Children from about six years want a dinosaur that they put together themselves in a few minutes and that then comes alive. We make moulded components and small drives for other brands, and want a toy of our own: a walking robot T-rex in green, grey and black, sold as a kit around a finished core. The child fits the outer pieces by hand and can take them off again. At a wave of the hand or a press, it walks, swings its tail, works its mouth, growls and lights its eyes.

It is used indoors on hard floors. Children will hold its legs, put fingers in its mouth and knock it, and it must survive that. No wire may show.

It sells as a cheap to middling gift, so cost matters a great deal. We have moulding, press, machining, printing and assembly shops with a toolroom, and the usual suppliers of motors, electronics, metal stock, textiles, fasteners and packaging.

| Target | Value |
|---|---|
| Yearly volume | 200,000 |
| Size, standing | within 260 long, 110 wide, 180 mm high |
| Mass with cells | 260 g at most |
| Supply | 3 V from two IEC R03 (AAA) cells, up to 10.5 x 44.5 mm |
| Power while walking | 1.6 W at most |
| Walking speed | 25 mm/s at least |
| Forward tilt from which it falls back on its feet | 8 degrees at least |
| Closing force at the front teeth | 1 N at most |
| Force to fit or remove a kit piece | 25 N at most |
| Legs held while it runs | no damage |
| Toy safety | EN 71-1, EN 62115; cells reached only with a tool |

---

**What 1.6 W must move**

At 3 V, 1.6 W is about 0.53 A for everything. Two small motors of 0.4 A each would take 2 x 0.4 x 3 = 2.4 W, so separate drives for legs and tail are out. One brushed 130-size motor takes 1.2 W and leaves some current for logic and eyes, though not for a roar as well, so the logic must stop the motor for each roar; that code isn't in the model yet. Legs, jaw and tail all run from one hip shaft.

The mass budget is 205 g with cells, and the shells may bring it to about 230 g. I use 2.3 N as the weight.

**Walking without balancing**

A biped that lifts a foot must put its weight over the other. With the legs 56 mm apart and a lift of 8 mm, the body rocks atan(8/56) = 8 degrees. That moves a centre of mass 72 mm high only 10 mm sideways, while the wheel treads start 25 mm from the middle. It would fall onto the lifted foot. So both feet stay on the floor and shuffle, while the body rocks above them. Each has two wheels, and a pawl lets the rear one roll forward only.

Each leg hangs on a crank pin of 4 mm throw and slides on a fixed guide pin 21.1 mm below the hip. The ankle is 33.4 mm below that pin, so it sweeps 4 x 33.4/21.1 = 6.3 mm each way. Two legs give 25 mm a turn. A link on a second eccentric, also of 4 mm throw, keeps the sole nearly level.

**From 8,000 rpm to a step**

The motor lies across the body, so all shafts are parallel and plain spur gears will do. Three stages would need wheels of about 46 teeth on 10-tooth pinions. At module 0.5 these are 23.7 mm across, and the gearbox, between cells and board, is at most 23 mm high inside. Four stages, 12:32, 10:32, 10:32 and 10:36, give 98.3:1 with three identical cluster gears.

The hip turns at 8,000/98.3 = 81 rpm, which is 34 mm/s. The ratchet has 16 teeth on a 16 mm wheel, so up to 3 mm a turn is lost, leaving 30 mm/s.

At 60% efficiency the shaft gets 0.6 x 98.3 x 0.6 = 35 mN m. Lifting the whole weight on one crank takes 2.3 x 4 = 9 mN m, and the jaw cam about 4. The rest serves tail and friction.

**When a child holds the legs**

A stalled brushed motor gives several times its running torque. The output gear therefore drives through six ridges with 35 degree ramps, pressed into a clutch disc by a spring of about 13.6 N. It slips near 70 mN m. The spring bears on a cam fixed to the same shaft, so its thrust never reaches the gearbox.

At slip one crank can push with 70/4 = 17.5 N, and harder where it nears dead centre. On the steel hip shaft 17.5 N acts 13.8 mm beyond the step to 3 mm, where the flatted section has a modulus of 2 mm³: about 120 MPa. With the foot held, the 3 mm guide pin takes up to 17.5 x 54.5/29.4 = 32 N, 11.8 mm from the body: 32 x 11.8/2.65, about 140 MPa. Both leave out the notch at the shaft's sharp step, fatigue and the push near dead centre. Those have to be worked out before C45 is shown to hold.

**A mouth that cannot bite**

A jaw driven rigidly would put the motor's force on a finger. Here a spring shuts the jaw through a pushrod, and the cam only pushes the rod forward, so that the jaw falls open by its weight. Over the cam's stroke the spring gives at most 1.4 N, on a lever of 15.25 mm. At the teeth, 48 mm out, that is 0.45 N.

The tail root is rocked by an eccentric of 2.7 mm on an arm of 10.5 mm, so about 15 degrees each way. Two loose joints follow, with 10 degrees each way.

**The heavy head**

The head overhangs the toes. The cells lie low and as far aft as the belly allows, and the skull is cored out. I estimate the centre of mass 12 mm behind the front axles. Tipped forward, the toes land at 9.4 degrees, before the balance point between 10 and 11, and the toy falls back.

The margin is thin. The crest presses a 0.5 N switch, but about 1 N there lifts the heels. A little over 1 N down on the middle of the snout tips the toy over. This stays open: the feet must grow longer, at the cost of the animal's stance, or the head lighter.

**Pieces for small hands**

Skull, crest, arms, fins and tail clip on over barbs ramped both ways. The arm's peg is a stiff blade between two thin prongs and needs about 15 N; the tail's C-clips need about 18 N. An O-ring squeezed by a fifth holds the arm where it is set. Flanks and legs carry the drive's loads or guide it, so they stay screwed on.

**Tools, resins and steel**

At this volume the plastic is injection moulded and coloured in the resin, with no paint. Shells are ABS, for stiffness and snap. Fins are polypropylene, which bends when knocked. Lenses are polycarbonate. Clusters and clutch are acetal; motor pinion, output gear and gearbox are nylon. The first and last meshes thus pair unlike plastics, while the two between are acetal on acetal. The tail lever, with its thin tongue, is glass-filled nylon. Tyres are TPE.

Most outer walls have about a degree of draft, and openings at the seams lean 3 degrees so that core and cavity shut without rubbing. Slides form the sockets for fins, tail and skull pegs. Plain shafts and pins are cut or headed from wire, the stepped hip shaft is turned, and all are knurled where pressed. Cell contacts are stamped phosphor bronze.

The price is 48 different mouldings, many of them left and right pairs.

**Current, sound and leads**

A step-up converter feeds the logic 3.3 V, so a starting motor does not reset it. A resettable fuse, a slide switch and a transistor against reversed cells stand in the cell rail. The speaker sits behind slots in the chest. An infrared emitter and receiver look out through a slot in the skull. Cell, motor and speaker leads have plugs of different series, so none can be swapped. Six thin leads pass inside the neck.

**Building and opening it**

The hip shaft is loaded with jaw cam, spring, output gear and clutch, and laid in the right gearbox half with motor, pushrod and clusters. Tail cam and rod follow, then the left half. Tail lever, cell tray, chest, gearbox and board go into the right body half, the leads are plugged in, and the left half closes them. Head, flanks and legs follow. The child adds the rest. For service, one captive screw and a hook release the cell door. To open the core, the guide caps are unscrewed and the legs drawn off the hip shaft with their cranks; then 2 mm screws free flanks and halves.

**Check against the brief**

- Volume: moulding suits it, but cavities and cycle times have to be worked out; 48 mouldings are a large tooling bill. Cost: not costed, which must come before tooling.
- Size: met, about 230 x 95 x 155 mm within 260 x 110 x 180; 166 mm high with the crest lifted.
- Mass: to be weighed; estimated at 205 to 230 g, and 7 g more with alkaline cells.
- Supply: met; the 49 mm bay and 10.6 mm saddles take two R03 cells of 10.5 x 44.5 mm.
- Power: not shown; 0.5 A x 3 V = 1.5 W while walking is an estimate, just 6% under the limit. The current has to be measured, and the eyes dimmed if it is over. At clutch slip it rises to about 2.3 W, but the clutch holds twice the 35 mN m of walking, so it slips only when the drive is held and the toy is not walking. A roar on the move would also take about 2.3 W, and that is over the limit. With the motor stopped a roar takes 2.3 - 1.2 = 1.1 W, but jaw and tail stand still meanwhile, on which the buyer has still to be asked.
- Speed: met by calculation at a full 3 V, 30 to 34 mm/s against 25; sagging cells and wheel slip are to be tested.
- Forward tilt: to be tested; 9.4 degrees standing, on the estimated centre of mass.
- Closing force: met, about 0.5 N against 1 N at the front teeth with the jaw forced fully open.
- Kit forces: 15 and 18 N estimated for arms and tail; all joints and the building time to be tested.
- Held legs: steel to be worked out, as above; the rest to be tested, for the clutch's wear and for the plastic seats of the guide pins.
- Toy safety: the door needs a tool; the rest is to be tested.
- Knocks: to be drop-tested, above all the arms' thin prongs.
- Wires: met; all run inside torso, neck and head.

design.py (build123d, millimetres) builds the pieces and their assembly, and ends with product, the parts list, where each made piece names the folder of its shop programs. Part 1 of 4:

FILE: design.py
"""Walking robot T-rex toy. The snout points to -x; the animal's left is -y."""
import math
from functools import cache

from build123d import *


# Outlines are corners (a, b) or (a, b, corner radius). Side pieces are drawn for the left side
# on SIDE, where a is x, b is z, and the height counts outward.
SIDE = Plane.XZ
PLAN = Plane.XY
FRONT = Plane((0, 0, 0), (0, -1, 0), (-1, 0, 0))  # a is -y, b is z, the height counts forward
SUB = Mode.SUBTRACT
DRAFT = 1.0
SHUT_OFF = 3.0  # draft of the edges from which a mould's core shuts on its cavity
WALL = 1.5
PLAY = 0.2  # running clearance of moulded pieces
GRIP = 0.04  # interference of pressed pegs
CRUSH = 0.06  # of pegs in fluted sockets, as much as the bosses bear; a screw holds each such piece as well
KNURL_GRIP = 0.02  # of steel pins, before their knurl
PIN_D = 2.0  # steel shafts, axles and hinge pins
SCREW_PILOT, SCREW_CLEAR, SCREW_WELL, BOSS_D = 1.6, 2.3, 4.4, 4.2  # 2 mm tapping screws

# The torso has its own frame: origin on the hip shaft, pitched nose up.
HIP = (127.5, 72.5)
PITCH = 15.0


def turned(point, angle, about=(0, 0)):
    """A point of the side view, turned anticlockwise about the origin and moved to about."""
    c, s = math.cos(math.radians(angle)), math.sin(math.radians(angle))
    return (about[0] + point[0] * c - point[1] * s, about[1] + point[0] * s + point[1] * c, *point[2:])


def on_torso(point):
    return turned(point, -PITCH, HIP)


def in_torso(point):
    return turned((point[0] - HIP[0], point[1] - HIP[1]), PITCH)


def rect(a0, a1, b0, b1, radius=0):
    return [(a0, b0, radius), (a1, b0, radius), (a1, b1, radius), (a0, b1, radius)]


def strip(start, end, width, radius=0):
    """A bar from start to end."""
    angle = math.degrees(math.atan2(end[1] - start[1], end[0] - start[0]))
    return [turned(p, angle, start) for p in rect(0, math.dist(start, end), -width / 2, width / 2, radius)]


def oblong(start, end, width):
    """A slot with round ends about start and end."""
    angle = math.degrees(math.atan2(end[1] - start[1], end[0] - start[0]))
    return [turned(p, angle, start) for p in rect(-width / 2, math.dist(start, end) + width / 2, -width / 2, width / 2, width / 2)]


def hexagon(flats, angle=0, at=(0, 0)):
    return [turned((flats / math.sqrt(3), 0), angle + 60 * k, at) for k in range(6)]


def both_sides(points):
    """A plan outline from its half."""
    return points + [(p[0], -p[1], *p[2:]) for p in reversed(points) if p[1]]


# ---------------------------------------------------------------- skull, crest, jaw, cheeks
EYE = (58.2, 116.5)
EYE_D = 21.4
SKULL_BASE = 92.0
SKULL_ROWS = [(2.4, 120, 2.2, 114, 1.6, 0.6), (3.7, 126.3, 4.9, 113.8, 3.4, 0.66), (6.3, 131.4, 7.4, 113.4, 5.8, 0.72), (11, 134.8, 10.3, 113, 8.4, 0.75),
              (20, 138.3, 14.3, 112.4, 12.6, 0.74), (30, 142, 17.8, 116.5, 15.6, 0.7), (40, 144.7, 20.4, 120.8, 17.8, 0.7), (50, 145.8, 21.8, 120, 19.6, 0.7),
              (60, 144.3, 22.6, 119, 21.6, 0.7), (68, 141.3, 22.8, 118.5, 22, 0.69), (76, 136.5, 21, 118.3, 18, 0.67), (86, 129, 13, 116.4, 12.4, 0.68)]
SKULL_ROOM = [(5.3, 126.4, 3.8, 113, 4.2, 0.72), (7.4, 130.2, 5.8, 113, 6.2, 0.75), (11, 133.1, 8, 113, 8.4, 0.79), (20, 136.7, 12.1, 113, 12.5, 0.76), (30, 140.4, 15.2, 117, 15.6, 0.73),
              (40, 143.1, 17, 124, 17.4, 0.74), (50, 144.2, 17.2, 129, 17.65, 0.7), (60, 142.7, 17.2, 130, 17.65, 0.68), (68, 139.7, 17.2, 127, 17.65, 0.7),
              (76, 134.8, 17.3, 120, 17.7, 0.72), (87, 126, 10, 116, 10.4, 0.7)]
# Seen from below, the pockets that core out the cheek ahead of and behind a rib over its tongue
SKULL_POCKETS = [[(43.4, -16), (43.4, -18.1, 0.4), (53, -19.5, 0.5), (53, -16)], [(54.4, -16), (54.4, -19.8, 0.5), (61.6, -20.7, 20), (68, -20.9, 8), (74.6, -18.9, 0.4), (74.6, -16)]]
SKULL_TRIM = [(2.9, 160), (2.9, 113, 3), (5.2, 106.7, 2), (18.7, 103.5), (19.5, 104.3), (42, 104), (50, 102.2, 6), (62, 100, 4), (67, 100, 2), (76.5, 104.8), (85.3, 116.4, 1),
              (79.6, 133.5), (72, 160)]
SOCKET_RIM = [(38.3, 120.8, 0.6), (50, 128.3, 14), (60, 131, 12), (69.5, 127, 12), (76.6, 118.3, 0.6), (71.5, 110, 10), (66.3, 102.6, 1), (56.5, 104.6, 1), (48, 112, 20)]
SOCKET_FLOOR = [(46.3, 119.5, 1), (51.5, 125.4, 8), (59, 128, 8), (66.3, 125, 8), (69.8, 118, 6), (68.3, 110.5, 8), (63.3, 106, 6), (56.5, 105.6, 2), (50, 111.5, 9)]
SOCKET_DEPTH = 18.1  # its floor, from the centre plane, as deep as the core can pass
EYE_OPENING = [(47.3, 119, 2), (52, 124.8, 8), (59, 127.3, 8), (66, 124.4, 8), (69.1, 118, 6), (67.7, 110.8, 8), (63, 106.7, 6), (56.7, 106.3, 3), (50.3, 112, 9)]
LONG_SLOT = [(14.8, 126.3, 0.4), (23.5, 128.6, 3), (40, 136.2, 0.5), (37, 139.8, 0.5), (24, 134.8, 20)]
SHORT_SLOT = [(16.4, 123.8, 0.3), (34.6, 120.9, 0.6), (34.6, 123.5, 0.6), (23.3, 125.6, 2)]
NOSTRIL = [(8.6, 116, 0.6), (19.8, 115, 1), (24, 117.2, 0.3), (16.6, 120, 9), (12, 127, 0.5)]
LIP_GROOVE = [(18.3, 102), (19.5, 102), (21, 110.6), (35.5, 116.2, 0.6), (34.8, 118.2, 0.4), (19.8, 112, 0.5)]
LID_GROOVE = [(41.5, 105.6, 0.3), (53, 105.4, 0.2), (48, 106.9, 6), (41.3, 107.2, 0.3)]
RIVETS = [((36.8, 124.2), 19.9), ((40.4, 125.9), 20.6)]
UPPER_TEETH = [((21.6, -12.4, 112), (26.3, -14.5, 99.6), 5.6), ((28.2, -14.4, 112.6), (34, -16.5, 98.4), 6.2), ((36.6, -16.2, 112.8), (42.2, -17.7, 97), 6.6)]
UPPER_TOOTH_SHAPE = [(0, 0.3), (0.15, 0.74), (0.4, 1), (0.7, 0.95), (0.9, 0.76), (1, 0.5)]
NOSE_RIDGE = [(12.3, 132.6), (13.9, 141.6, 4), (29, 148.6, 3), (33.2, 148.4, 2.5), (35.8, 141), (22, 135.5)]
NOSE_POCKET = [(16, 137.5, 0.4), (17.2, 141, 2), (30.8, 146.6, 1.6), (32.6, 143, 0.6)]
NOSE_RIDGE_HALF = 4.2
CREST_BAR, CREST_BAR_D, CREST_BAR_HALF = (40.8, 147.6), 4.4, 7.3
SKULL_PEGS, SKULL_PEG_D, SKULL_PEG_END = [(44, -7.6), (51, -7.6)], 3.0, 134.6
CROWN_OPENING = oblong((58, 0), (64, 0), 13)

CREST_BASE = 122.0
CREST_ROWS = [(33, 151.4, 18.6, 131, 19, 0.56), (41, 152.3, 20.4, 131, 20.8, 0.56), (50, 152.2, 22.3, 131, 22.7, 0.5), (58, 151.8, 23.4, 131, 23.8, 0.48),
              (66, 151.8, 23, 130, 23.4, 0.46), (74, 154.6, 20.4, 128, 21.2, 0.28), (80, 154, 16.8, 127, 17.6, 0.26), (86.5, 150, 10.9, 126, 11.6, 0.36)]
CREST_ROOM = [(31, 149.8, 16.6, 131, 17, 0.56), (41, 150.8, 18.8, 131, 19.2, 0.57), (50, 150.6, 20.7, 131, 21.1, 0.5), (58, 150.2, 21.8, 131, 22.2, 0.48),
              (66, 150.2, 21.4, 130, 21.8, 0.45), (74, 152.8, 18.6, 128, 19.4, 0.27), (80, 152, 14.8, 127, 15.6, 0.25), (88, 147, 7, 126, 7.7, 0.35)]
CREST_TRIM = [(41.6, 158), (41.2, 150), (37.8, 144.6, 6), (35.4, 139.8, 0.8), (40.4, 134.8, 1.5), (56.3, 133.8, 1), (66, 136, 18), (76, 134.3, 14), (85.6, 130.2, 0.8),
              (80.4, 138.6, 2), (65, 143.4, 9), (56.6, 140.6, 3), (47.4, 142, 1.4), (49.6, 146.8, 3), (60, 146.8, 20), (73.8, 145.8, 1.4), (74.2, 158)]
CREST_STRUT = [(71, 153), (73.8, 153.2, 0.4), (84.6, 137.6, 0.6), (83, 136.4, 0.6)]
CLIP_HALF, CLIP_WINDOW, CLIP_FOOT, CLIP_BARB, CLIP_TOP = 5.1, 2.3, 145.3, 0.4, 153.0
CLIP_FRONT, CLIP_REAR = 2.1, 1.3  # the front wall is the stop; the rear one springs and has the barb
CREST_RANGE = (-20.0, 0.85)  # lifted until the clip meets the skull, where about 2 N spring it off the bar; pressed until the switch closes

JAW_HINGE = (58.0, 89.0)
JAW_OPEN = 10.0  # as it stands, half of its travel
JAW_TILT = 5.0  # the jaw is drawn with its rim level, about its hinge; shut, the rim falls by this angle
JAW_RIM = 9.8
JAW_ROWS = [(-47.8, 7.5, 2.5, 9.4, 2.5, 0.6), (-46.5, 5, 5.4, 9.3, 5.4, 0.62), (-43.5, 3.6, 7.8, 9.2, 7.8, 0.66), (-36.5, 2.7, 10.6, 9, 10.6, 0.7), (-29, 1.3, 12.6, 9, 12.6, 0.7),
            (-16, -3.2, 14.3, 8, 14.3, 0.72), (-5, -5.2, 15, 6, 15, 0.82), (7, -5.2, 15, 6, 15, 0.86)]
JAW_ROOM = [(-44.1, 6.2, 3, 9.3, 3.1, 0.6), (-42, 5, 5.2, 9.2, 5.3, 0.66), (-36.5, 4.1, 7.4, 9, 7.5, 0.76), (-29, 2.6, 10.8, 9, 10.9, 0.74),
            (-16, -1.9, 12.8, 8, 13, 0.73), (-5, -3.9, 13.4, 6, 13.6, 0.82), (1, -3.5, 13.4, 6, 13.6, 0.84)]
JAW_TRIM = [(-47.5, 16), (-47.5, -8), (-2, -8), (4.2, -4, 4), (4.2, 4.5, 3), (-9, JAW_RIM + 0.4), (-9, 16)]
LOWER_TEETH = [(-45.4, 1.9, 6.2), (-43.3, 5.3, 6.4), (-39.7, 7.4, 6.4), (-35.7, 8.9, 6.2), (-31.7, 10, 5.9)]  # x, y, height
LOWER_TOOTH_D = 3.3
TRUNNION_D, TRUNNION_END, JAW_HEEL_HALF = 3.6, 18.0, 4.0

CHEEK_BACK = 15.3
CHEEK_ARM = [(50.6, 82.2, 7), (61, 83.4, 7), (80.6, 96.3, 1), (82, 102, 1), (77, 104, 0.6), (72.5, 100.6), (51, 95, 6.5)]
CHEEK_WEB = [(51, 90.4), (60, 92), (75, 99), (74.4, 103.2), (67, 99.7), (62, 99.7), (50.6, 101.8, 1.2), (49, 97.5, 8), (45, 93.4, 1.2)]
CHEEK_SPIKE = ((57, -15.3, 94), (37, -15.3, 92), 10.6, 7.4)
SPIKE_SHAPE = [(0, 1), (0.35, 0.86), (0.7, 0.56), (1, 0.26)]
CHEEK_FACE = 20.2
CHEEK_TONGUE, CHEEK_TONGUE_T = [(52, 99), (61, 98), (61, 104.6, 1), (52, 104.6, 1)], 1.9  # the skull laps over it and keeps the cheek on
CHEEK_PEGS, CHEEK_PEG_D = [(67.7, 93.4), (72.6, 97.6)], 2.6

# The head's core carries eyes, sensors and button; it lies inside the skull
HEAD_HALF, HEAD_WALL = 14.5, 1.2
HEAD_COVE = HEAD_WALL / 2  # radius of the inside corners
HEAD_CORNER = HEAD_COVE + HEAD_WALL + 0.2
HEAD_CORE = [(29.4, 106, HEAD_CORNER), (29.4, 131, 3), (43, 137.5, 3), (56, 139.6, 3), (70, 135.5, 3), (79.5, 127, 3), on_torso((-55.7, 34, 3)), on_torso((-55.7, 7, HEAD_CORNER)),
             on_torso((-59.8, 4.9, HEAD_COVE)), on_torso((-59.8, 1.3, HEAD_CORNER)), (64.9, 90.6, HEAD_CORNER), (63.8, 97.6, HEAD_COVE), (50, 101)]
HEAD_SIDE = [(42, 104.4, HEAD_CORNER), (41, 121, 3), (49, 128.8, 3), (58, 130.8, 3), (68, 128.2, 3), (73.6, 121, 3), (76.6, 112, 3), on_torso((-56, 7.2, HEAD_CORNER)),
             on_torso((-60, 5.1, HEAD_COVE)), on_torso((-60.1, 1.6, HEAD_CORNER)), (65.2, 90.8, HEAD_CORNER), (64.1, 97.8, HEAD_COVE), (50.2, 101.3)]
HEAD_SCREWS = [(38, 111), (73, 127)]
HEAD_BOARD = (30.8, 73.0, 8.0, 120.4)  # from, to, half width, underside
BOARD_WING = (46.5, 69.5, 11.6)  # from, to, half width: it backs the lenses
# Infrared emitter and receiver stand in the skull's long left slot, with a screen between, and look up and ahead over the snout
EMITTER, RECEIVER, SENSOR_LEAN, SENSOR_SPLAY = (38.2, -12.5, 131.4), (34.3, -11.6, 127.8), 45.0, 6.0  # the feet of their cases
SENSOR_WINDOW, SCREEN, SCREEN_FOOT = 4.1, [(a + b) / 2 for a, b in zip(EMITTER, RECEIVER)], 9.0
SENSOR_RIB, SENSOR_CRADLE_D, TONGUE_GAP = 1.5, 3.2, 0.1  # a rib of the right half backs each case
LEAD_D, LEAD_PITCH, LAMP_LEADS, SENSOR_LEADS = 0.5, 2.54, 6.6, 6.2  # leads enter the board so far from the centre plane
SENSOR_KNEES = [turned((side * LEAD_PITCH / 2, -1.2), SENSOR_LEAN) for side in (-1, 1)]
SKULL_BARB, SKULL_BARB_TOP = [(31.2, 121.6), (33.2, 121.3)], 16.1  # its catching edge, in the skull's short slot, with a ramp that lets a hand pull the skull off
BUTTON_X, BUTTON_TOP, BUTTON_D, TACT_HIGH = 61.0, 146.0, 3.8, 3.1
BUTTON_TRAVEL, BUTTON_OVERTRAVEL, BUTTON_STOP = 0.3, 0.3, 132.4  # its collar lands on a rib of the head
LENS_APEX, LENS_RIM, LED_SEAT = 16.8, 16.3, 10.2


# ---------------------------------------------------------------- torso, in its own frame
BODY_HALF = 18.5
BODY = [(-59.5, -23.4, 2), (-55.4, -28, 2), (13, -28, 2), (14.6, -19.5, 2), (21, -19.5, 3), (24.5, -6, 14), (24.5, 11, 14), (20.5, 21.5, 4), (-46.5, 21.5, 3), (-50.6, 17.5, 3), (-50.8, 10.8, 3), (-59.5, 0.9, 3)]
NECK_HALF, NECK_FACE = 10.0, -55.5
NECK = [(-59.6, -4), (-59.6, 4.3, 1), (NECK_FACE, 6.5), (NECK_FACE, 30, 1), (-50, 30, 3), (-40, 23.6, 6), (-21, 23.6, 2), (-17, 18), (-17, -4)]
NECK_FIN = [(NECK_FACE, 29), (NECK_FACE + 0.6, 35.4, 0.8), (-37, 23), (-48, 26)]
NECK_STUB = (9.0, 26.0, 7.5)  # foot, top and half width; it carries the head
BODY_SCREWS = [(-47.4, 20.6), (13.4, 14.6), (15, -12.6)]
CHEST = [(-11.5, -22.2, 11.4), (11.5, -22.2, 11.4), (11.5, 0.8, 8), (-11.5, 0.8, 8)]  # seen from the front
CHEST_OPENING = [(-11.6, -22.3, 11.5), (11.6, -22.3, 11.5), (11.6, 0.5, 8), (0, 1.15), (-11.6, 0.5, 8)]  # its top leans to the seam, under the head
CHEST_FLANGE, CHEST_FACE, SPEAKER_Z, SPEAKER_D = 57.7, 63.2, -10.7, 20.0
CHEST_SLOTS = [(-6, -11), (-3, -13), (0, -14.5), (3, -13), (6, -11)]  # y, lower end

FLANK_BACK, FLANK_FACE, FLANK_RIB = 18.6, 20.0, 22.2
FLANK = [(-62, -2.6, 1), (-51, 9.8, 2), (-42, 13.5), (-35, 15), (-29, 17), (-15, 18.6, 1), (-13, 14), (-4, 14, 2), (2, 17.4, 2), (17, 19, 3), (23, 10, 10), (25, -2, 14), (20.5, -19.6, 2),
         (9, -19.6), (6.6, -26.6, 2), (-33, -27.2), (-37, -22, 2), (-50, -21.4, 3), (-55.6, -24.6, 2), (-61.4, -21.6, 2), (-63.2, -17, 2)]
FLANK_PANEL = [(-55.6, -18.6, 1), (-54.6, -13, 1), (-36, -13, 1), (-36, -18.8, 1)]
FLANK_RIBS = [[(-35.4, 14.6, 0.5), (-31, 15.6, 0.5), (-29.2, -26.4), (-31.6, -31.8, 0.6), (-33.6, -26.6)], [(-18.4, 17.6, 0.5), (-14.6, 18.8, 0.5), (-14.6, -26.6), (-17.6, -31, 0.6), (-18.8, -26.6)]]
FLANK_SPIKE = [(-7.4, 13), (-1, 13), (-3, 20.6, 0.6), (-6.2, 20.4, 0.6)]
FLANK_RIM = [(15.8, 16.4), (17.4, 17.6), (22.4, 9.8, 10), (24.4, -2, 14), (20.1, -19), (18.1, -19), (22.3, -2, 12), (20.4, 9.2, 8)]
CHANNEL_X, CHANNEL_W, CROSS_BAR = -23.6, 6.4, (-12.6, -9)
FLANK_BROW = [(-60, -1.2), (-57.6, 1.4), (-56.4, -9, 4), (-57.6, -16, 2), (-54.6, -23, 1), (-57, -23.4, 1), (-60.2, -16.4, 2), (-59, -9, 4)]
COLUMN_BACK, COLUMN_RIBS = 11.9, [-3.6, -7.4, -11.2, -15]
FLANK_PEGS, FLANK_PEG_D = [(-39, 14.5), (-9, 13.5)], 3.0
FLANK_SCREW = (-5.5, -19)  # behind the thigh
BODY_WINDOWS = [rect(-49, -11.5, -10.2, 8.4, 3), rect(-39.4, -13.4, -24.4, -14.4, 3)]  # the flank is the wall here

# ---------------------------------------------------------------- drive
MODULE, BACKLASH, SHIFT = 0.5, 0.07, 0.3
MOTOR_TEETH, WHEEL_TEETH, PINION_TEETH, OUTPUT_TEETH = 12, 32, 10, 36
RATIO = WHEEL_TEETH / MOTOR_TEETH * (WHEEL_TEETH / PINION_TEETH) ** 2 * OUTPUT_TEETH / PINION_TEETH  # 98.3
TRAIN_WAYS = [202, 158, 199, 174]  # from the hip shaft to the next axis, and so on to the motor
TRAIN_PAIRS = [(OUTPUT_TEETH, PINION_TEETH), (WHEEL_TEETH, PINION_TEETH), (WHEEL_TEETH, PINION_TEETH), (WHEEL_TEETH, MOTOR_TEETH)]
AXES = [(0, 0)]
for way, teeth in zip(TRAIN_WAYS, TRAIN_PAIRS):
    AXES.append(turned((MODULE * sum(teeth) / 2, 0), way, AXES[-1]))
MOTOR = AXES[-1]
WHEEL_T, PINION_T, OUTPUT_T, GEAR_STEP, FIRST_WHEEL = 2.2, 4.2, 3.4, 3.4, 13.8  # heights count toward the left
CLUSTERS = [(AXES[3 - k], FIRST_WHEEL - k * GEAR_STEP) for k in range(3)]  # axis, and height of the wheel's face
GEAR_SHAFT_LENGTH, GEAR_SHAFT_SEAT, POST_D = 14.0, 5.5, 4.2  # each shaft is pressed home in a post of the right half, and its gear runs free
POST_DROP = WHEEL_T + PINION_T + PLAY  # from a wheel's face to its post
MOTOR_FACE, MOTOR_LENGTH, MOTOR_D, MOTOR_FLATS, MOTOR_TAG = 9.5, 25.0, 20.1, 15.1, 10.5  # FA-130 can
MOTOR_NOSE, MOTOR_BOSS = (6.15, 1.7), (10.0, 2.3)  # diameter and height, at the shaft and on the end cap
BOX_HALF, BOX_WALL, BOX_RIM = 16.8, 1.2, 1.0
BOX_ROOM = [(-49.7, -13.1, 4.7), (10.6, -13.1, 9), (10.6, 9.9, 5.2), (-9, 9.9), (-12, 8.7), (-49.7, 8.7, 4.7)]
BOX_SCREWS = [(-52.9, 1.4), (13.8, -6.6), (13.8, 7)]
JOURNAL_D, CRANK_HUB_D, BEARING_PLAY, END_FLOAT = 5.4, 7.0, 0.12, 0.3
# The hip shaft steps down to both ends. Cams and cranks are pressed onto knurls up to a shoulder, and one flat clocks them all.
CLUTCH_SEAT_D, CAM_SEAT_D, CRANK_SEAT_D, SHAFT_FLAT = 4.0, 3.5, 3.0, 0.5
CAM_SHOULDERS, CRANK_SHOULDER, HIP_SHAFT_HALF = (4.6, -8.2), BOX_HALF + END_FLOAT, 25.0
# The clutch is fast on the shaft. The output gear rides on its round sleeve, and a spring of 13 to 14.5 N presses the gear's ridges into its disc.
OUTPUT_FACE, OUTPUT_HUB, SLEEVE_D, SPRING_PILOT_D, SPRING_SEAT = 1.0, -3.5, 6.2, 8.1, -9.4
CLUTCH_T, CLUTCH_D, CLUTCH_RIDGES, CLUTCH_LIFT, CLUTCH_RAMP = 1.6, 11.4, 6, 0.7, 35.0
CLUTCH_FACE = OUTPUT_FACE + OUTPUT_T - CLUTCH_T
CLUTCH_SEAT, SLEEVE_DRAFT = 5.0, 0.6  # the length that is pressed on; sleeve and gear taper alike
CAM_D, JAW_CAM_THROW, JAW_CAM = 11.6, 2.6, (-10.4, -14.0)
TAIL_CAM_D, TAIL_THROW, TAIL_ARM, TAIL_ROD_T, TAIL_PIN_X, TAIL_PIN_D = 10.8, 2.7, 10.5, 2.0, 16.7, 3.4
TAIL_ECCENTRIC = turned((TAIL_THROW, 0), 82)  # as it stands, with the tail straight
ROD_W, ROD_T, ROD_HALF = 13.2, 2.4, 2.5  # the pushrod's height, thickness and half width
ROD_GUIDE, GUIDE_T, PADDLE_T, ROD_YOKE = -53.4, 1.4, 2.0, 3.5
SPRING_Y, SPRING_FORK, FORK_RAMP = 7.0, -21.3, 2.8  # the jaw spring bears on a fork of the gearbox, whose ramp loads it as the rod goes in
JAW_SPRING = dict(wire=0.3, outer=4.4, active_coils=7, free_length=17.5, fitted_length=-CAM_D / 2 - ROD_YOKE - SPRING_FORK)
CLUTCH_SPRING = dict(wire=0.8, outer=10.0, active_coils=3, free_length=18.0, fitted_length=OUTPUT_FACE - SPRING_SEAT)
SPINDLE_D, SPINDLE_BEARINGS = 4.0, (-4.8, 10.6)

# ---------------------------------------------------------------- electrics
CELL_Z, CELL_Y, CELL_LENGTH, BAY = -21.0, 5.4, 44.3, (-40.0, 9.0)  # two IEC R03 (AAA) cells, as far aft as they go, against the head's weight
TRAY_HALF, TRAY_RIM, TRAY_TOP, BELLY = 12.3, -26.3, -14.2, -28.0
SADDLE_X, SADDLE_D = (BAY[0] + 5.7, BAY[1] - 6.9), 10.6  # the largest IEC R03 is 10.5 across
DOOR_SCREW_X, DOOR_WELL, DOOR_HOOK = -45.6, 1.7, BAY[1] + 1.7
DOOR, DOOR_HALF = (DOOR_SCREW_X - 3.6, BAY[1]), TRAY_HALF - 1.2  # its ends at the seam; they lean like those of its opening
MAIN_BOARD, BOARD_T = (-37.0, 7.6, 12.5, 16.0), 1.0  # from, to, half width, underside
SWITCH_X, SWITCH_TOP, SWITCH_TRAVEL, SWITCH_PITCH = -30.0, 22.0, 2.0, 2.5
WIRE_D, WIRE_BEND, LEAD_HOLE = 0.8, 2.5, 0.8  # 28 AWG
# Keyed side-entry sockets hang under the boards, a series for each lead, so that no plug fits another's socket: JST ZH for the speaker,
# EH for the motor and PH for the cells, facing the open left side, and SH for the neck. ZH and SH are surface-mounted.
# Out: how far the plug stands out of the mouth. Pins: how far they lie behind it.
ZH = dict(ways=2, pitch=1.5, width=6.0, depth=6.0, high=3.7, out=2.0)
EH = dict(ways=2, pitch=2.5, width=7.5, depth=8.2, high=4.2, out=1.4, pins=6.7, drill=1.0)
PH = dict(ways=2, pitch=2.0, width=5.9, depth=7.6, high=4.8, out=2.0, pins=6.25, drill=LEAD_HOLE)
SH = dict(ways=6, pitch=1.0, width=8.0, depth=4.25, high=2.9, out=2.0)
SERIES = dict(speaker=ZH, motor=EH, cells=PH)
SOCKET_X, PLUG_END = dict(speaker=-21.0, motor=-12.8, cells=2.0), -12.6  # the plugs end in one line, and the sockets 0.5 short of the pushrod
MOUTHS = {load: (x, PLUG_END + SERIES[load]["out"]) for load, x in SOCKET_X.items()}
NECK_SOCKET, HEAD_SOCKET = (MAIN_BOARD[0] + 0.8, -7.0), (HEAD_BOARD[1] - 0.8, -2.0)  # their mouths face each other
SPEAKER_TAGS, MOTOR_TAGS, MOTOR_TAG_Y = [(-7.7, -6.0), (-5.2, -3.4)], (0, 4), 13.4


# ---------------------------------------------------------------- legs and feet
# A leg is drawn about its crank pin, hanging straight down; heights count outward from its middle plane.
LEG_Y = 28.0
LEG_LENGTH = 54.5
CRANK_THROW = 4.0
CRANK_ANGLE = -18.1  # of the left crank pin as it stands: both feet are on the floor
# The link's eccentric keeps the soles level as it stands, and tips the foot that pushes 1.5 degrees onto its tyre
LINK_THROW, LINK_LAG, LINK_LENGTH = 4.0, 32.0, 55.07
CRANK_PIN_D, ECCENTRIC_D, LINK_T = 4.0, 11.6, 2.4
CRANK_FLANGE, CRANK_FLANGE_D, CRANK_FLANGE_T = LEG_Y - LINK_T / 2 - PLAY, 19.2, 1.6  # shut in by the leg's cover, it holds the leg on
GUIDE = (125.0, 51.5)
GUIDE_D, GUIDE_HEAD_D, GUIDE_HEAD_T, GUIDE_HEAD, GUIDE_END, CAP_THREAD, CAP_PITCH = 3.0, 5.4, 1.2, 14.0, 34.3, 2.5, 0.45
GUIDE_DROP = math.dist(HIP, GUIDE)
LEG_BACK, LEG_RIM, LEG_PARTING, LEG_ROOM, LEG_FACE = -5.1, -3.9, -1.0, 3.3, 4.8
HIP_D, HIP_COVER_D = 32.6, 25.6
THIGH = [(-11, -8), (-14.6, -15, 2), (-14.6, -31), (-15.6, -33), (-15.6, -45.6, 1), (8.9, -46, 1), (10.6, -15, 4), (10.6, -8)]
KNEE = [(-25, -36.2, 1.5), (-19, -33.6, 1), (-12, -35.6), (-12, -45.7), (-16, -45.7, 3), (-22.5, -43.4, 4)]
KNEE_BAR = ((-17.6, -40.3), (-6.8, -41.4), 8.8)
KNEE_FACE = 9.2
WELL = ((0, -16.3), (0, -25.9))
WELL_W, WELL_FLOOR, WELL_RIM = 13.0, 2.9, 7.0
HOSE = [(-16.9, -10.5), (-16.9, -14.6), (-17.2, -17.6), (-17.9, -20.5), (-19, -23.3), (-20.4, -26), (-21.8, -28.7), (-22.6, -31.4), (-22, -35.4)]
HOSE_D = 5.6
HOSE_BOX = [(-22.6, 3, 1.5), (-13, 4.6), (-13, -5), (-21.8, -6.4, 1.5)]
HOSE_COLLAR = [(-20.6, -5), (-13, -5), (-13, -11.6, 0.6), (-20, -11.6, 0.6)]
HOSE_SOCKET = [(-25.4, -33.6, 0.8), (-19.2, -31.8, 0.8), (-16.4, -36.6), (-23.8, -39)]
HIP_LOOP = [(-4.5, 15), (4.8, 20, 4), (12, 18.8, 1.5), (14.6, 14.4, 1.5), (11, 9)]
HIP_LOOP_EYE = [(4, 17.2, 0.6), (10.6, 16.9, 1), (12.3, 14.4, 0.8), (11, 12.9, 0.5), (8, 15, 8)]
HIP_SLASH = ((-11.6, 3.6), (11, -5.2), 3.6)
HIP_MOON = [(-8.2, 6.2, 0.5), (10.8, -1.3, 0.5), (10.6, 7.4, 8), (0.4, 13.4, 8)]
THIGH_PANEL = [(-14.2, -14.6, 1), (-9, -12.8), (-8, -30), (-14.2, -31)]
ANKLE_GUSSET = [(-13.4, -44.6), (-5, -44.6), (-5, -52.4), (-8.5, -52.4), (-8.9, -48, 4), (-13.4, -45.8)]
SHIN_PANEL = [(-14.2, -31, 0.5), (-9, -27.2), (-3, -34, 0.5), (-6, -37), (-14.6, -36)]
SHIN_NICK = [(-13.4, -31.8, 0.3), (-9, -35, 0.3), (-13.4, -35, 0.3)]
ANKLE_D, ANKLE_PEG_D, ANKLE_END_D, ANKLE_OUT, ANKLE_IN = 17.6, 4.4, 3.6, 10.6, -10.2
ANKLE_SPIGOT, ANKLE_SCREW_SEAT = -6.0, -7.4  # a screw in the cover's well draws it onto the ankle peg
COVER_PEGS, COVER_SCREWS = [turned((12.6, 0), 90), (3.4, -38.5)], [turned((12.4, 0), angle) for angle in (10, 170)]  # the pegs place the cover, and the screws hold it
COVER_SEAT = CRANK_FLANGE - CRANK_FLANGE_T - PLAY - LEG_Y  # its thrust face, behind the crank's flange
COVER_PEG_D = 2.4
CAP_D, CAP_FLATS, CAP_FLANGE_D, CAP_FLOOR, CAP_TOP = 8.0, 7.3, 10.6, WELL_FLOOR + PLAY, 8.4
CAP_BORE, CAP_TAPPED = 4.7, 4.0  # depths

# A foot is drawn on the floor under its ankle.
ANKLE_Z = 19.3
LINK_PIN, LINK_PIN_LENGTH = (-11.5, ANKLE_Z + 2), 8.0
KEEL_HALF = 4.5
LINK_PIN_FLOOR = KEEL_HALF - 1.1
SKIRT_Z = 3.5
# x, half width, height of the skirt, half width and height of the deck
FOOT_ROWS = [(-60.4, 3.2, 7.8, 1.6, 8.2), (-58.8, 5.4, 8.2, 2.6, 9.6), (-53, 8.2, 8.6, 3.8, 12.6), (-43.5, 12.6, 9, 5, 16.3), (-38, 11.8, 13, 6, 17.7), (-17, 15, 14.3, 7.4, 16.6),
             (-9.5, 14.4, 11.6, 7.4, 12.6), (-5, 14, 9.8, 7.4, 10.1), (1.5, 13.4, 8.6, 7.4, 10.1)]
FOOT_ROOM = [(-58, 3.2, 6.8, 1.6, 7.7), (-52.6, 6, 7.3, 3, 10.4), (-43.3, 10.7, 8, 4.2, 14.1), (-38, 10.3, 11.9, 5.5, 16.1), (-17.3, 13.6, 13.1, 7.3, 15.2),
             (-9.8, 13, 10.3, 7.4, 11.1), (-5.3, 12.6, 8.3, 7.8, 8.7), (0, 12.1, 7.5, 7.8, 8.7)]
# Tipped forward, the toy lands on its toes at 9.4 degrees, before it balances at 10.7, and falls back
FOOT_ARCH = [(-62, 0), (-62, 4.8), (-43.5, SKIRT_Z - 0.01), (-38.5, 7.3, 2), (-16, 7.3, 3), (-1, SKIRT_Z - 0.01), (-1, 0)]
HEEL_PLAN = both_sides([(0, 10.8), (23.4, 10.8, 0.6), (25.8, 7.4, 0.6)])
HEEL = [(-3, 6), (25.4, 6), (25.2, 9.5), (23, 19.6, 1), (13.2, 21, 0.6), (12.6, 19.4), (9.3, 19.4), (9.3, 10.1, 9.2), (-3, 10.1)]
HEEL_ROOM = [(-4, 0), (23.3, 0), (23, 9.4), (21.6, 18), (10.7, 18), (10.6, 8.7, 9.2), (-4, 8.7)]
KEEL = [(-20, 9), (24.6, 9), (22.6, 19.4), (20.4, 21.9, 1), (12.6, 22.6), (4, 24.4, 4), (-5, 24.4, 3), (-8, 21), (-20, 20)]
CLEVIS = [(LINK_PIN[0] - 3.5, 14), (LINK_PIN[0] + 3.5, 14), (LINK_PIN[0] + 3.3, LINK_PIN[1] + 3.4, 3.2), (LINK_PIN[0] - 3.3, LINK_PIN[1] + 3.4, 3.2)]
INSTEP_ROWS = [(-30.5, 5, 17.6, 0.7, 19), (-29.6, 5.6, 17.8, 0.7, 24), (-23, 7, 18.4, 1.2, 24.2), (-15, 6.4, 19.6, 3.6, 21.2), (-9.4, 5.6, 13, 4, 14.6)]
INSTEP_PLATES = [(-30, 5, 18, 4, 19), (-26.6, 8.8, 18.6, 4.4, 22.6), (-15.6, 6.7, 18.4, 4, 19.4)]
TOE_SPIKE = ((-37.4, 0, 14.6), (-37, 0, 29.2), 14.4, 12)
INSTEP_SPIKE = ((-25.6, 0, 15.6), (-31.2, 0, 28), 14, 11.6)
TOE_SPIKE_SHAPE = [(0, 1), (0.35, 0.82), (0.7, 0.52), (0.93, 0.24), (1, 0.1)]
TOE_GROOVE = [(-56, 8.6), (-48, 4, 14), (-38, 6.2), (-38, 7.7), (-47.4, 6.3, 13), (-53.2, 9.9)]
SOLE_Z, SOLE_T = 6.6, 1.4
FRONT_WHEEL, FRONT_WHEEL_D = (-31.5, 7.0), 14.0
REAR_WHEEL, REAR_WHEEL_D = (12.0, 8.0), 16.0
TREAD_HALF, HUB_HALF, AXLE_HALF = 2.7, 5.4, 7.0
GATE_FACE = HUB_HALF - 0.6  # a wheel's gated face runs clear of the sole; the axle's ends take the side thrust, in closed seats
TYRE_BORE, TYRE_STRETCH, TYRE_RIBS = 12.0, 0.025, 36
RATCHET_D, RATCHET_ROOT_D, RATCHET_TEETH = 9.0, 7.4, 16
PAWL_PIVOT = (18.3, 15.5)  # above the line of the tooth's push, which so draws the pawl in
SOLE_SCREWS = [-20.5, 0.5]


# ---------------------------------------------------------------- arms, fins, tail
# An arm is drawn about its shoulder; heights count outward from the centre plane.
SHOULDER = (83.7, 83.0)
ARM_BACK = 22.6
# The peg is a stiff blade between two thin prongs. Their barbs have a ramp each way: about 15 N put the arm on or pull it off
SHOULDER_PEG_D, PEG_BLADE, PEG_SLIT, PRONG_W, PRONG_ROOT, PEG_END = 7.2, 3.0, 1.0, 3.0, 26.6, 18.2
SHOULDER_LEDGE, SHOULDER_BARB = 19.9, 0.45
RING_BORE, RING_CORD, RING_SEAT_D, RING_SEAT = 9.0, 1.0, 10.7, 21.1  # an O-ring, squeezed by a fifth, brakes the blade with about 19 mN m, and the barbs pass clear through it
RING_SQUEEZE, RING_LIP = 0.2, 0.1  # the lip of its seat keeps it in the flank when the arm is off
ARM_LOWERED, ARM_RAISED = (-48.6, -37), 59.3  # back until it meets the left or right leg as these stand; up until the claws meet the skull
RIGHT_ARM_RAISED = 21.0
ARM_PARTING = [(30, ARM_BACK), (-18.4, ARM_BACK), (-36, 16.5), (-46, 16.5)]  # x, height: the hand turns inward
SHOULDER_PAD = [(-8.4, -5, 6), (-7.2, 8, 6), (-2, 11.8, 5), (9.4, 14.2, 3), (12.6, 10.6, 3), (13, -1, 4), (7.6, -8.4, 5), (-2, -9.4, 6)]
SHOULDER_NICK = [(4.2, 9.6, 0.3), (9.2, 11.6, 0.3), (9.6, 5.8, 0.3)]
SHOULDER_COLLAR, SHOULDER_COLLAR_D = [(-5.2, 0), (-5.2, -12), (12, -12), (12, 2.6), (0, 2.6)], 20.0
UPPER_ARM = [(-4.6, -5), (8.2, -5), (5.8, -23, 6), (3.2, -27.6, 2), (-5.4, -27.4), (-5.4, -18)]
ARM_WINDOW = [(-2.4, -13.4, 0.3), (3.6, -13.1, 0.3), (2.6, -20, 0.3), (0, -21.6, 0.3), (-3, -18, 0.3)]
FOREARM = [(-4, -17.4, 3), (-18.6, -19.4, 3), (-21.6, -22, 3), (-20.6, -27.2, 3), (-14, -27.6, 3), (1, -27.7, 3)]
WRIST, ELBOW = (-17, -24), (1, -26)
# knuckle start and end, claw tip, height of the knuckle
FINGERS = [((-22, -21.6), (-30.2, -26.4), (-32.8, -34.6), 23.4), ((-21, -23.4), (-27.2, -29.4), (-28.9, -37), 25.0), ((-19.6, -25.6), (-23.6, -31.4), (-24.4, -37.8), 26.8)]
PALM = [(-17, -19.6, 1.5), (-22.4, -19.9, 2), (-24, -22.6, 2), (-21.6, -27.4, 2), (-17, -27, 1.5)]
THUMB = [(-21, -27), (-17.2, -27), (-17.2, -33.8, 0.6), (-19.8, -31.6, 2)]

# A fin is drawn flat, about the top of its tab.
FIN_PEG = (-23.0, 22.0, 18.3)  # in the torso's frame; the fin's spike clears the hip at the top of its stroke
FIN_LEAN, FIN_SPLAY = 35.0, 11.0
FIN_TAB, FIN_PEG_LENGTH, FIN_SLIT, FIN_BARB = (6.0, 3.6), 5.4, (0.7, 1.9), 0.5  # a slit parts the latch from the tab, and its barb has a ramp each way
FIN_BACK = -0.6
FIN_PLATE = [(-23.6, 21.8, 1), (-16, 4.6, 1), (-3, 3.6), (5.5, 3.2), (7.5, 5.6), (21, 6.8), (33, 7.4), (0, 14.4), (-4, 15), (-2.6, 30), (-9, 36)]
FIN_SPAR = [(-11.6, 38, 0.6), (-6.2, 44.6, 0.8), (17.5, 22.4, 70), (49.4, 7.4, 0.8), (47.6, 4.9, 0.8), (31.5, 9.2), (13, 19.4, 70), (-9.6, 34.4, 0.5)]
FIN_STRUT = [(-3.6, 13.4, 0.4), (-1, 15.8, 0.4), (33, 9.8), (42, 6.4), (21, 7.2)]
FIN_HUB = (-5.2, 19.2)
FIN_RIBS = [((-15.2, 5.6), (-2.4, 13.6)), ((-21.8, 21.2), (-8, 20.4)), ((-4.4, 22), (-3.4, 30))]
FIN_LEVER = [(-4, 17.6), (3.6, 18.6, 2), (9, 24), (6.6, 26), (2.4, 21.6, 1), (-4, 21)]
FIN_SPIKE = [(21.4, 8), (26.2, 8), (27, 4.0, 0.6)]

# The tail is drawn straight, in place.
TAIL_ROOT = (21.5, 3.0)  # on the lever's spindle, in the torso's frame
TAIL_BAR_D, TAIL_BAR_LENGTH = 2.6, 12.0
TAIL_JOINTS = [(x, foot, foot + TAIL_BAR_LENGTH) for x, foot in ((178.1, 68), (204.9, 73.6))]  # x, foot and top of the bar that the next section clips on

TAIL_SWING, TAIL_BENT = 10.0, (-2.0, -8.0)  # each joint's travel to a side; the joints as they stand
# A clip goes on and off with about 18 N, and springs off its bar when the tail is forced sideways
KNUCKLE_HALF, KNUCKLE_NOSE, KNUCKLE_ROOT, KNUCKLE_BARB, LUG_T = 2.35, 2.0, 3.3, 0.3, 1.8
KNUCKLE_GAP = KNUCKLE_NOSE * math.cos(math.radians(TAIL_SWING)) + KNUCKLE_HALF * math.sin(math.radians(TAIL_SWING))
TONGUE = (158.6, 65.4, 70.6, 3.6)  # end, foot, top, thickness
TAIL_LATCH = (159.7, 63.2, 64.4, 0.45)  # ledge, foot, top, barb: under the tongue, it clicks into the root's window, and a firm pull frees it
TAIL_SECTIONS = [
    dict(half=6.2, box=[(158, 87, 1), (173.6, 87, 1), (175.7, 73.4, 0.6), (161.4, 70.2, 1), (156.4, 73.4, 1)],
         pocket=[(160, 85, 0.6), (172.2, 85, 0.6), (173.6, 75.2, 0.6), (161.8, 72.4, 0.6), (158.5, 74.2, 0.6)], crown=[(158, 86), (158, 89, 0.5), (173.6, 88.6, 0.5), (173.6, 86)],
         frame=[(155.4, 74), (175.7, 82), (175.7, 57.6, 1), (152, 46.2, 0.6), (148.8, 48.6, 0.6)], window=[(160.8, 66.6, 0.5), (173, 69, 0.5), (173.3, 60, 0.5), (154.2, 51.2, 0.5)],
         fin=[(162, 52.4), (167, 51, 12), (176.5, 49.4, 1), (184, 53, 0.4), (177.6, 56, 6), (175, 59)], socket=(167.5, 67.6), teeth=[(154.4, 47.4), (157.2, 48.7)]),
    dict(half=5.4, box=[(180, 87.6, 1), (202.5, 88.2, 1), (202.5, 79.2, 0.6), (182, 76.4, 0.6)],
         pocket=[(182, 85.8, 0.6), (200.4, 86.3, 0.6), (200.4, 81, 0.6), (183.4, 78.2, 0.6)], crown=[(180.6, 86), (180.6, 89.4, 0.5), (202, 90, 0.5), (202, 87)],
         frame=[(181.4, 80), (202.5, 86.4), (202.5, 68.8, 1), (181.4, 61, 0.6)], window=[(183.4, 73.6, 0.4), (200.4, 76, 0.4), (200.4, 71.4, 0.4), (183.4, 65, 0.4)],
         fin=[(190, 65.2), (195, 64, 12), (203.5, 61, 1), (210, 63.5, 0.4), (204, 66.6, 6), (201.6, 70)], socket=(186.4, 72.2), teeth=[(184.2, 62.2), (187, 63.2)]),
]
TAIL_TIP = [(208.4, 76.6, 0.6), (208.4, 87.6, 1), (229.8, 89.2, 1), (231.2, 84.8, 1), (228.8, 81.4, 1)]
TAIL_FIN = [(221.4, 86.8), (224.8, 102.6, 0.6), (229.8, 97.8, 1), (229.2, 86.8)]
TAIL_SAW = [(210.6, 76.6), (215.4, 77.7), (220, 78.8), (224.6, 79.9)]


# Contacts are drawn about the fold of their leaf, with their back on x = 0
CONTACT_T, CONTACT_FOLD_R, CONTACT_FOLD, CONTACT_LEAF_W, CONTACT_FREE = 0.2, 0.4, 168, 5.0, 7  # each leaf is pressed 0.7, so the shortest cell still touches
CONTACT_Z, CONTACT_HIGH, CONTACT_HALF, CONTACT_TAB = -25.4, 9.8, 4.7, (2.4, 3.2)
CONTACT_REACH = (BAY[1] - BAY[0] - CELL_LENGTH) / 2 + 0.04
CONTACT_LEAF = (CONTACT_REACH - (CONTACT_T + CONTACT_FOLD_R) * (1 - math.cos(math.radians(CONTACT_FOLD)))) / math.sin(math.radians(CONTACT_FOLD))
CONTACT_WING, CONTACT_EYE, TAG_HOLE = 1.2, 7.2, 11.9  # above the fold: the wings, the hole for the barb, the hole for the lead
CONTACT_EYE_D, TAG_HOLE_D = 2.0, 1.0
CONTACT_SLOT, CONTACT_BARB, CONTACT_SPARE = 0.35, 0.38, 0.3  # a leaf goes so much further, and lands on two ledges before it can take a set
KEEPER_D, KEEPER_T = 4.0, 0.4  # the washer that keeps the screw in the door
DOOR_SEAT = BELLY + DOOR_WELL + WALL
BARB_TOP = CONTACT_Z + CONTACT_EYE + 0.7


# ---------------------------------------------------------------- features


def contour(points, inset=0.0):
    """The wire of an outline with its corners rounded, set in all round by inset."""
    if sum(p[0] * q[1] - q[0] * p[1] for p, q in zip(points, points[1:] + points[:1])) < 0:
        points = points[::-1]
    count, corners = len(points), [Vector(p[0], p[1]) for p in points]
    sides = [corners[(k + 1) % count] - corners[k] for k in range(count)]
    ways = [side.normalized() for side in sides]
    turns = [math.atan2(ways[k - 1].cross(ways[k]).Z, ways[k - 1].dot(ways[k])) for k in range(count)]
    radii = [p[2] if len(p) > 2 else 0 for p in points]
    takes = [r * math.tan(abs(t) / 2) for r, t in zip(radii, turns)]
    fits = [sides[k].length / max(takes[k] + takes[(k + 1) % count], 1e-9) for k in range(count)]
    fits = [1 if fit > 0.9999 else 0.85 * fit for fit in fits]
    bends = []
    for k, (corner, turn) in enumerate(zip(corners, turns)):
        before, after = ways[k - 1], ways[k]
        inward = Vector(-before.Y - after.Y, before.X + after.X) / (1 + before.dot(after))
        corner += inward * inset
        radius = radii[k] and max(radii[k] * min(fits[k - 1], fits[k]) - math.copysign(1, turn) * inset, 0.15)
        take = radius * math.tan(abs(turn) / 2)
        crown = corner + inward.normalized() * math.copysign(radius * (1 / math.cos(turn / 2) - 1), turn)
        bends.append((corner - before * take, crown, corner + after * take))
    edges = []
    for (start, crown, end), following in zip(bends, bends[1:] + bends[:1]):
        if (end - start).length > 1e-6:
            edges.append(Edge.make_three_point_arc(start, crown, end))
        if (following[0] - end).length > 1e-6:
            edges.append(Edge.make_line(end, following[0]))
    return Wire(edges)


def stack(*levels, on=SIDE):
    """A ruled loft through levels (outline, height) or (outline, height, inset)."""
    return Solid.make_loft([on.offset(level[1]) * contour(level[0], *level[2:]) for level in levels], ruled=True)


def between(first, second, share):
    """The level (outline, height, inset) that lies so far from the first to the second."""
    mix = lambda a, b: a + share * (b - a)
    return [tuple(map(mix, p, q)) for p, q in zip(first[0], second[0])], mix(first[1], second[1]), mix(first[2], second[2])


def cove(start, corner, end):
    """A smooth loft between two levels, which rounds off the corner at a third."""
    crown = between(corner, between(start, end, 0.5), 0.7)
    return Solid.make_loft([SIDE.offset(height) * contour(points, inset) for points, height, inset in (start, crown, end)])


def end_edges(solid, height, on):
    return [e for e in solid.edges() if all(abs(on.to_local_coords(e @ t).Z - height) < 1e-4 for t in (0, 0.4, 1))]


def slab(points, start, end, edge=0.0, bevel=0.0, draft=DRAFT, inset=0.0, on=SIDE):
    """A drafted extrusion from the height start to end, where its edge is rounded or bevelled."""
    way = math.copysign(1, end - start)
    top = inset + (abs(end - start) - bevel) * math.tan(math.radians(draft))
    levels = [(points, start, inset), (points, end - way * bevel, top)]
    if bevel:
        levels.append((points, end, top + bevel))
    solid = stack(*levels, on=on) if draft or bevel else Solid.extrude(Face(on.offset(start) * contour(points, inset)), on.z_dir * (end - start))
    return solid.fillet(edge, end_edges(solid, end, on)) if edge else solid


def revolved(profile, at=(0, 0), on=SIDE):
    """A profile of (radius, height) revolved about the plane's normal through at."""
    centre = on.from_local_coords((at[0], at[1], 0))
    section = Face(Plane(centre, on.x_dir, on.x_dir.cross(on.z_dir)) * contour(profile))
    return Solid.revolve(section, 360, Axis(centre, on.z_dir))


def disc(at, diameter, start, end, edge=0.0, bevel=0.0, draft=DRAFT, on=SIDE):
    """A round boss, peg or hole: like slab."""
    top = diameter / 2 - abs(end - start) * math.tan(math.radians(draft))
    rim = [(top, end - math.copysign(bevel, end - start)), (top - bevel, end)] if bevel else [(top, end, edge)]
    return revolved([(0, start), (diameter / 2, start), *rim, (0, end)], at, on)


def pin(at, diameter, start, end, bevel=0.0, on=SIDE):
    """A seat or peg without draft."""
    return disc(at, diameter, start, end, bevel=bevel, draft=0, on=on)


def bore(at, diameter, mouth, floor, lead=0.3, on=SIDE):
    """A hole without draft, with a lead-in at its mouth."""
    way, r = math.copysign(1, floor - mouth), diameter / 2
    return revolved([(0, mouth), (r + lead, mouth), (r, mouth + way * lead), (r, floor), (0, floor)], at, on)


def crush_bore(at, diameter, mouth, floor):
    """A socket with six flutes for a peg of that diameter."""
    return bore(at, diameter - CRUSH, mouth, floor).fuse(slab(hexagon(0.93 * diameter, 0, at), mouth, floor, draft=0))


def ring(at, outer, inner, start, end, edge=0.0, on=SIDE):
    """A raised ring, or a ring groove."""
    lean = abs(end - start) * math.tan(math.radians(2 * DRAFT))
    return revolved([(inner / 2, start), (outer / 2, start), (outer / 2 - lean, end, edge), (inner / 2 + lean, end, edge)], at, on)


def block(x0, x1, y0, y1, z0, z1):
    return Solid.make_box(x1 - x0, y1 - y0, z1 - z0, Plane((x0, y0, z0)))


def other_side(shape):
    return shape.mirror(Plane.XZ)


def paired(*shapes):
    return [*shapes, *(other_side(shape) for shape in shapes)]


def faired(rows, count):
    """Rows at even steps on smooth curves that never overshoot the given ones."""
    steps = [math.hypot(b[0] - a[0], b[1] - a[1], b[2] - a[2]) for a, b in zip(rows, rows[1:])]
    rates = [[(v - u) / h for u, v in zip(a, b)] for a, b, h in zip(rows, rows[1:], steps)]
    slopes = [rates[0], *([2 * p * q / (p + q) if p * q > 0 else 0 for p, q in zip(a, b)] for a, b in zip(rates, rates[1:])), rates[-1]]
    out = []
    for i in range(count):
        s, k = i * sum(steps) / (count - 1), 0
        while k < len(steps) - 1 and s > steps[k]:
            s, k = s - steps[k], k + 1
        t, h = s / steps[k], steps[k]
        out.append([(1 + 2 * t) * (1 - t) ** 2 * a + t * (1 - t) ** 2 * h * p + t * t * (3 - 2 * t) * b + t * t * (t - 1) * h * q
                    for a, b, p, q in zip(rows[k], rows[k + 1], slopes[k], slopes[k + 1])])
    return out


def hull(rows, base, lean=0.0, count=22):
    """The left half of a domed body. Rows: x, crown, half width and height of the crease, half width at base, fullness."""
    wires = []
    for x, crown, half, crease, foot, full in faired(rows, count):
        rise = crown - crease
        dome = Edge.make_bezier((x, -half, crease), (x, -half + lean * abs(rise) * full, crease + rise * full),
                                (x, -half * full, crown - math.copysign(0.05 * half * full, rise)), (x, 0, crown))
        corners = [(x, 0, crown), (x, 0, base), (x, -foot, base), (x, -half, crease)]
        wires.append(Wire([dome, *(Edge.make_line(a, b) for a, b in zip(corners, corners[1:]))]))
    return Solid.make_loft(wires)


def blade(root, tip, width, thickness, shape, across=(0, 1, 0)):
    """A tooth, claw or spike of oval section. Shape: (share of the length, share of the section)."""
    root, way = Vector(root), Vector(tip) - Vector(root)
    side = Vector(across).cross(way).normalized()
    return Solid.make_loft([Wire([Edge.make_ellipse(width / 2 * size, thickness / 2 * size, Plane(root + way * t, side, way))]) for t, size in shape])


# ---------------------------------------------------------------- head


def skin_recess(outline, skin, depth):
    """What a recess takes out of a left half, at an even depth."""
    return slab(outline, 26, 4, draft=0).cut(skin.moved(Location((0, depth, 0))))


@cache
def skull_outside():
    """The left half, solid, as the two mould halves form it."""
    skin = hull(SKULL_ROWS, SKULL_BASE, lean=0.04)
    with BuildPart() as half:
        add(skin)
        add(slab(SKULL_TRIM, -1, 26, draft=1.5), mode=Mode.INTERSECT)
        add([skin_recess(outline, skin, 0.6) for outline in (NOSTRIL, LIP_GROOVE, LID_GROOVE)], mode=SUB)
        add(stack((SOCKET_RIM, 24, -0.8), (SOCKET_RIM, 20), (SOCKET_FLOOR, SOCKET_DEPTH)), mode=SUB)
        add([slab(EYE_OPENING, 20, 12), slab(LONG_SLOT, 23, 3, inset=-0.15, draft=0.6), slab(SHORT_SLOT, 21, 7, inset=-0.1, draft=0.6)], mode=SUB)
        add([blade(root, tip, width, 6.2, UPPER_TOOTH_SHAPE, across=(0.25, 1, 0)) for root, tip, width in UPPER_TEETH])
        add([disc(at, 2.4, 17.5, top, edge=0.8) for at, top in RIVETS])
        add(slab(NOSE_RIDGE, 0, NOSE_RIDGE_HALF, edge=1.2, draft=3))
        add(slab(NOSE_POCKET, NOSE_RIDGE_HALF + 0.5, 0.7, draft=3), mode=SUB)
        add(disc(CREST_BAR, CREST_BAR_D + 0.1, 0, CREST_BAR_HALF, edge=2.0, draft=0.6))
        add(slab(rect(CREST_BAR[0] - 1.1, CREST_BAR[0] + 1.1, 142, CREST_BAR[1]), 0, CREST_BAR_HALF - 1))
    return half.part


@cache
def skull_room():
    """The left half of the core, which draws out downward."""
    socket_back = stack((SOCKET_RIM, 24, -1.9), (SOCKET_RIM, 19, -0.7), (SOCKET_FLOOR, 16.7, -0.9), (SOCKET_FLOOR, 15, -0.8))
    with BuildPart() as room:
        add(hull(SKULL_ROOM, SKULL_BASE - 4))
        add([slab(pocket, SKULL_BASE + 4, EYE[1], draft=0.6, on=PLAN).cut(socket_back) for pocket in SKULL_POCKETS])
        add(slab([(0, 100), (SKULL_ROOM[0][0], 100), (SKULL_ROOM[0][0] + 0.6, 140), (0, 140)], -1, 20, draft=0), mode=SUB)
        add(slab(CROWN_OPENING, 130, 150, on=PLAN) & block(0, 99, -30, 0, 0, 199))
        add([pin(at, SKULL_PEG_D - 0.1, 143.6, SKULL_PEG_END, bevel=0.4, on=PLAN) for at in SKULL_PEGS], mode=SUB)
    return room.part


def shell_of(outside, room):
    """A symmetric moulding from the left halves of its outside and its room."""
    with BuildPart() as whole:
        add(outside)
        add(room, mode=SUB)
        mirror(about=Plane.XZ)
    return whole.part


def make_skull():
    return shell_of(skull_outside(), skull_room())


def clip_window():
    """The window over the crest's clip, whose steel forms the upper face of the barb."""
    x, z, r = *CREST_BAR, CREST_BAR_D / 2
    return slab([(x - r - 0.2, 160), (x - r - 0.05, z - 1.5), (x + r - CLIP_BARB, z - 1.5), (x + r + 0.05, z - 0.8), (x + r + 0.15, 160)], -CLIP_WINDOW, CLIP_WINDOW, draft=0)


@cache
def crest_outside():
    x, z, r = *CREST_BAR, CREST_BAR_D / 2
    with BuildPart() as half:
        add(hull(CREST_ROWS, CREST_BASE, lean=0.05, count=16))
        add(slab(CREST_TRIM, -1, 26), mode=Mode.INTERSECT)
        add(slab(CREST_STRUT, 0, 2.2, edge=0.4))
        add(slab([(x - r - CLIP_FRONT, CLIP_FOOT), (x + r + CLIP_REAR, CLIP_FOOT), (x + r + CLIP_REAR, CLIP_TOP, 0.5), (x - r - CLIP_FRONT, CLIP_TOP, 0.8)], 0, CLIP_HALF, edge=0.4))
        add(slab(rect(BUTTON_X - 2, BUTTON_X + 2, BUTTON_TOP, 151), 0, 0.9))  # presses the button
        add(clip_window(), mode=SUB)
    return half.part


@cache
def crest_room():
    x, z, r = *CREST_BAR, CREST_BAR_D / 2
    with BuildPart() as room:
        add(hull(CREST_ROOM, CREST_BASE - 4, lean=0.05, count=16))
        add(slab([(67.2, 158), (84.2, 134.6), (92, 134.6), (92, 158)], -1, 26, draft=0), mode=SUB)
        add(slab(rect(x - r - CLIP_FRONT + 0.05, x + r + CLIP_REAR - 0.05, -CLIP_HALF + 0.1, CLIP_HALF - 0.1), 155, CLIP_FOOT + 0.05, on=PLAN), mode=SUB)
        add(slab(rect(BUTTON_X - 1.9, BUTTON_X + 1.9, -0.8, 0.8), 151, BUTTON_TOP + 0.01, on=PLAN), mode=SUB)
        add(slab([(x - r - 0.3, 140), (x - r - 0.1, z - 0.5), (x - r - 0.05, z + r + 0.1, r), (x + r + 0.05, z + r + 0.1, r), (x + r + 0.1, z - 0.5), (x + r + 0.3, 140)], CLIP_WINDOW, CLIP_HALF + 1, draft=0))
        add(slab([(x - r - 0.25, 140), (x - r - 0.05, z - 1.5), (x + r - CLIP_BARB, z - 1.5), (x + r + 0.3, CLIP_FOOT), (x + r + 0.4, 140)], 0, CLIP_WINDOW, draft=0))
        add(clip_window(), mode=SUB)
    return room.part


def make_crest():
    return shell_of(crest_outside(), crest_room())


@cache
def jaw_outside():
    """The jaw falls open by its weight; the sprung pushrod shuts it by the lever, so a finger never takes the motor's force."""
    reach = ROD_W - in_torso(JAW_HINGE)[1]
    along = lambda a, b, *r: turned((a, b, *r), -PITCH - JAW_OPEN - JAW_TILT)
    gap = ROD_T / 2
    with BuildPart() as half:
        add(hull(JAW_ROWS, JAW_RIM + 8, count=18))
        add(slab(JAW_TRIM, -1, 20), mode=Mode.INTERSECT)
        add(pin((0, 0), TRUNNION_D, 13, TRUNNION_END, bevel=0.4))
        add(slab([(1.4, -2), (4, -2), along(3.6, reach - 5, 3), along(3.2, reach + 2.2, 0.8), along(gap, reach + 2.2, 0.4), along(gap, reach - 3, 3), (1.4, 5)], 0, 1.4, draft=0))  # lever
        add(slab([(1.3, -2), (4.1, -2), along(3.7, reach - 5), along(3.5, reach - 3.6), along(gap - 0.3, reach - 3.6), (1.3, 5)], 0, JAW_HEEL_HALF, draft=0.5))  # takes a finger's force
    return half.part


@cache
def jaw_room():
    """Trough, rim and teeth: a core that draws out upward."""
    with BuildPart() as room:
        add(hull(JAW_ROOM, JAW_RIM + 10, count=16))
        add(block(-56, -8, -22, 0, JAW_RIM, JAW_RIM + 10))
        r = LOWER_TOOTH_D / 2
        add([revolved([(0, 3), (r + 0.1, 3), (r - 0.1, JAW_RIM + 0.55 * high, 6), (0.4, JAW_RIM + high, 0.4), (0, JAW_RIM + high)], (x, -y), PLAN)
             for x, y, high in LOWER_TEETH], mode=SUB)
    return room.part


def make_jaw():
    return shell_of(jaw_outside(), jaw_room())


def cheek_room():
    """Cores out its back."""
    return slab(CHEEK_ARM, CHEEK_BACK, CHEEK_FACE - 2.2, inset=WALL + 0.2, draft=4)
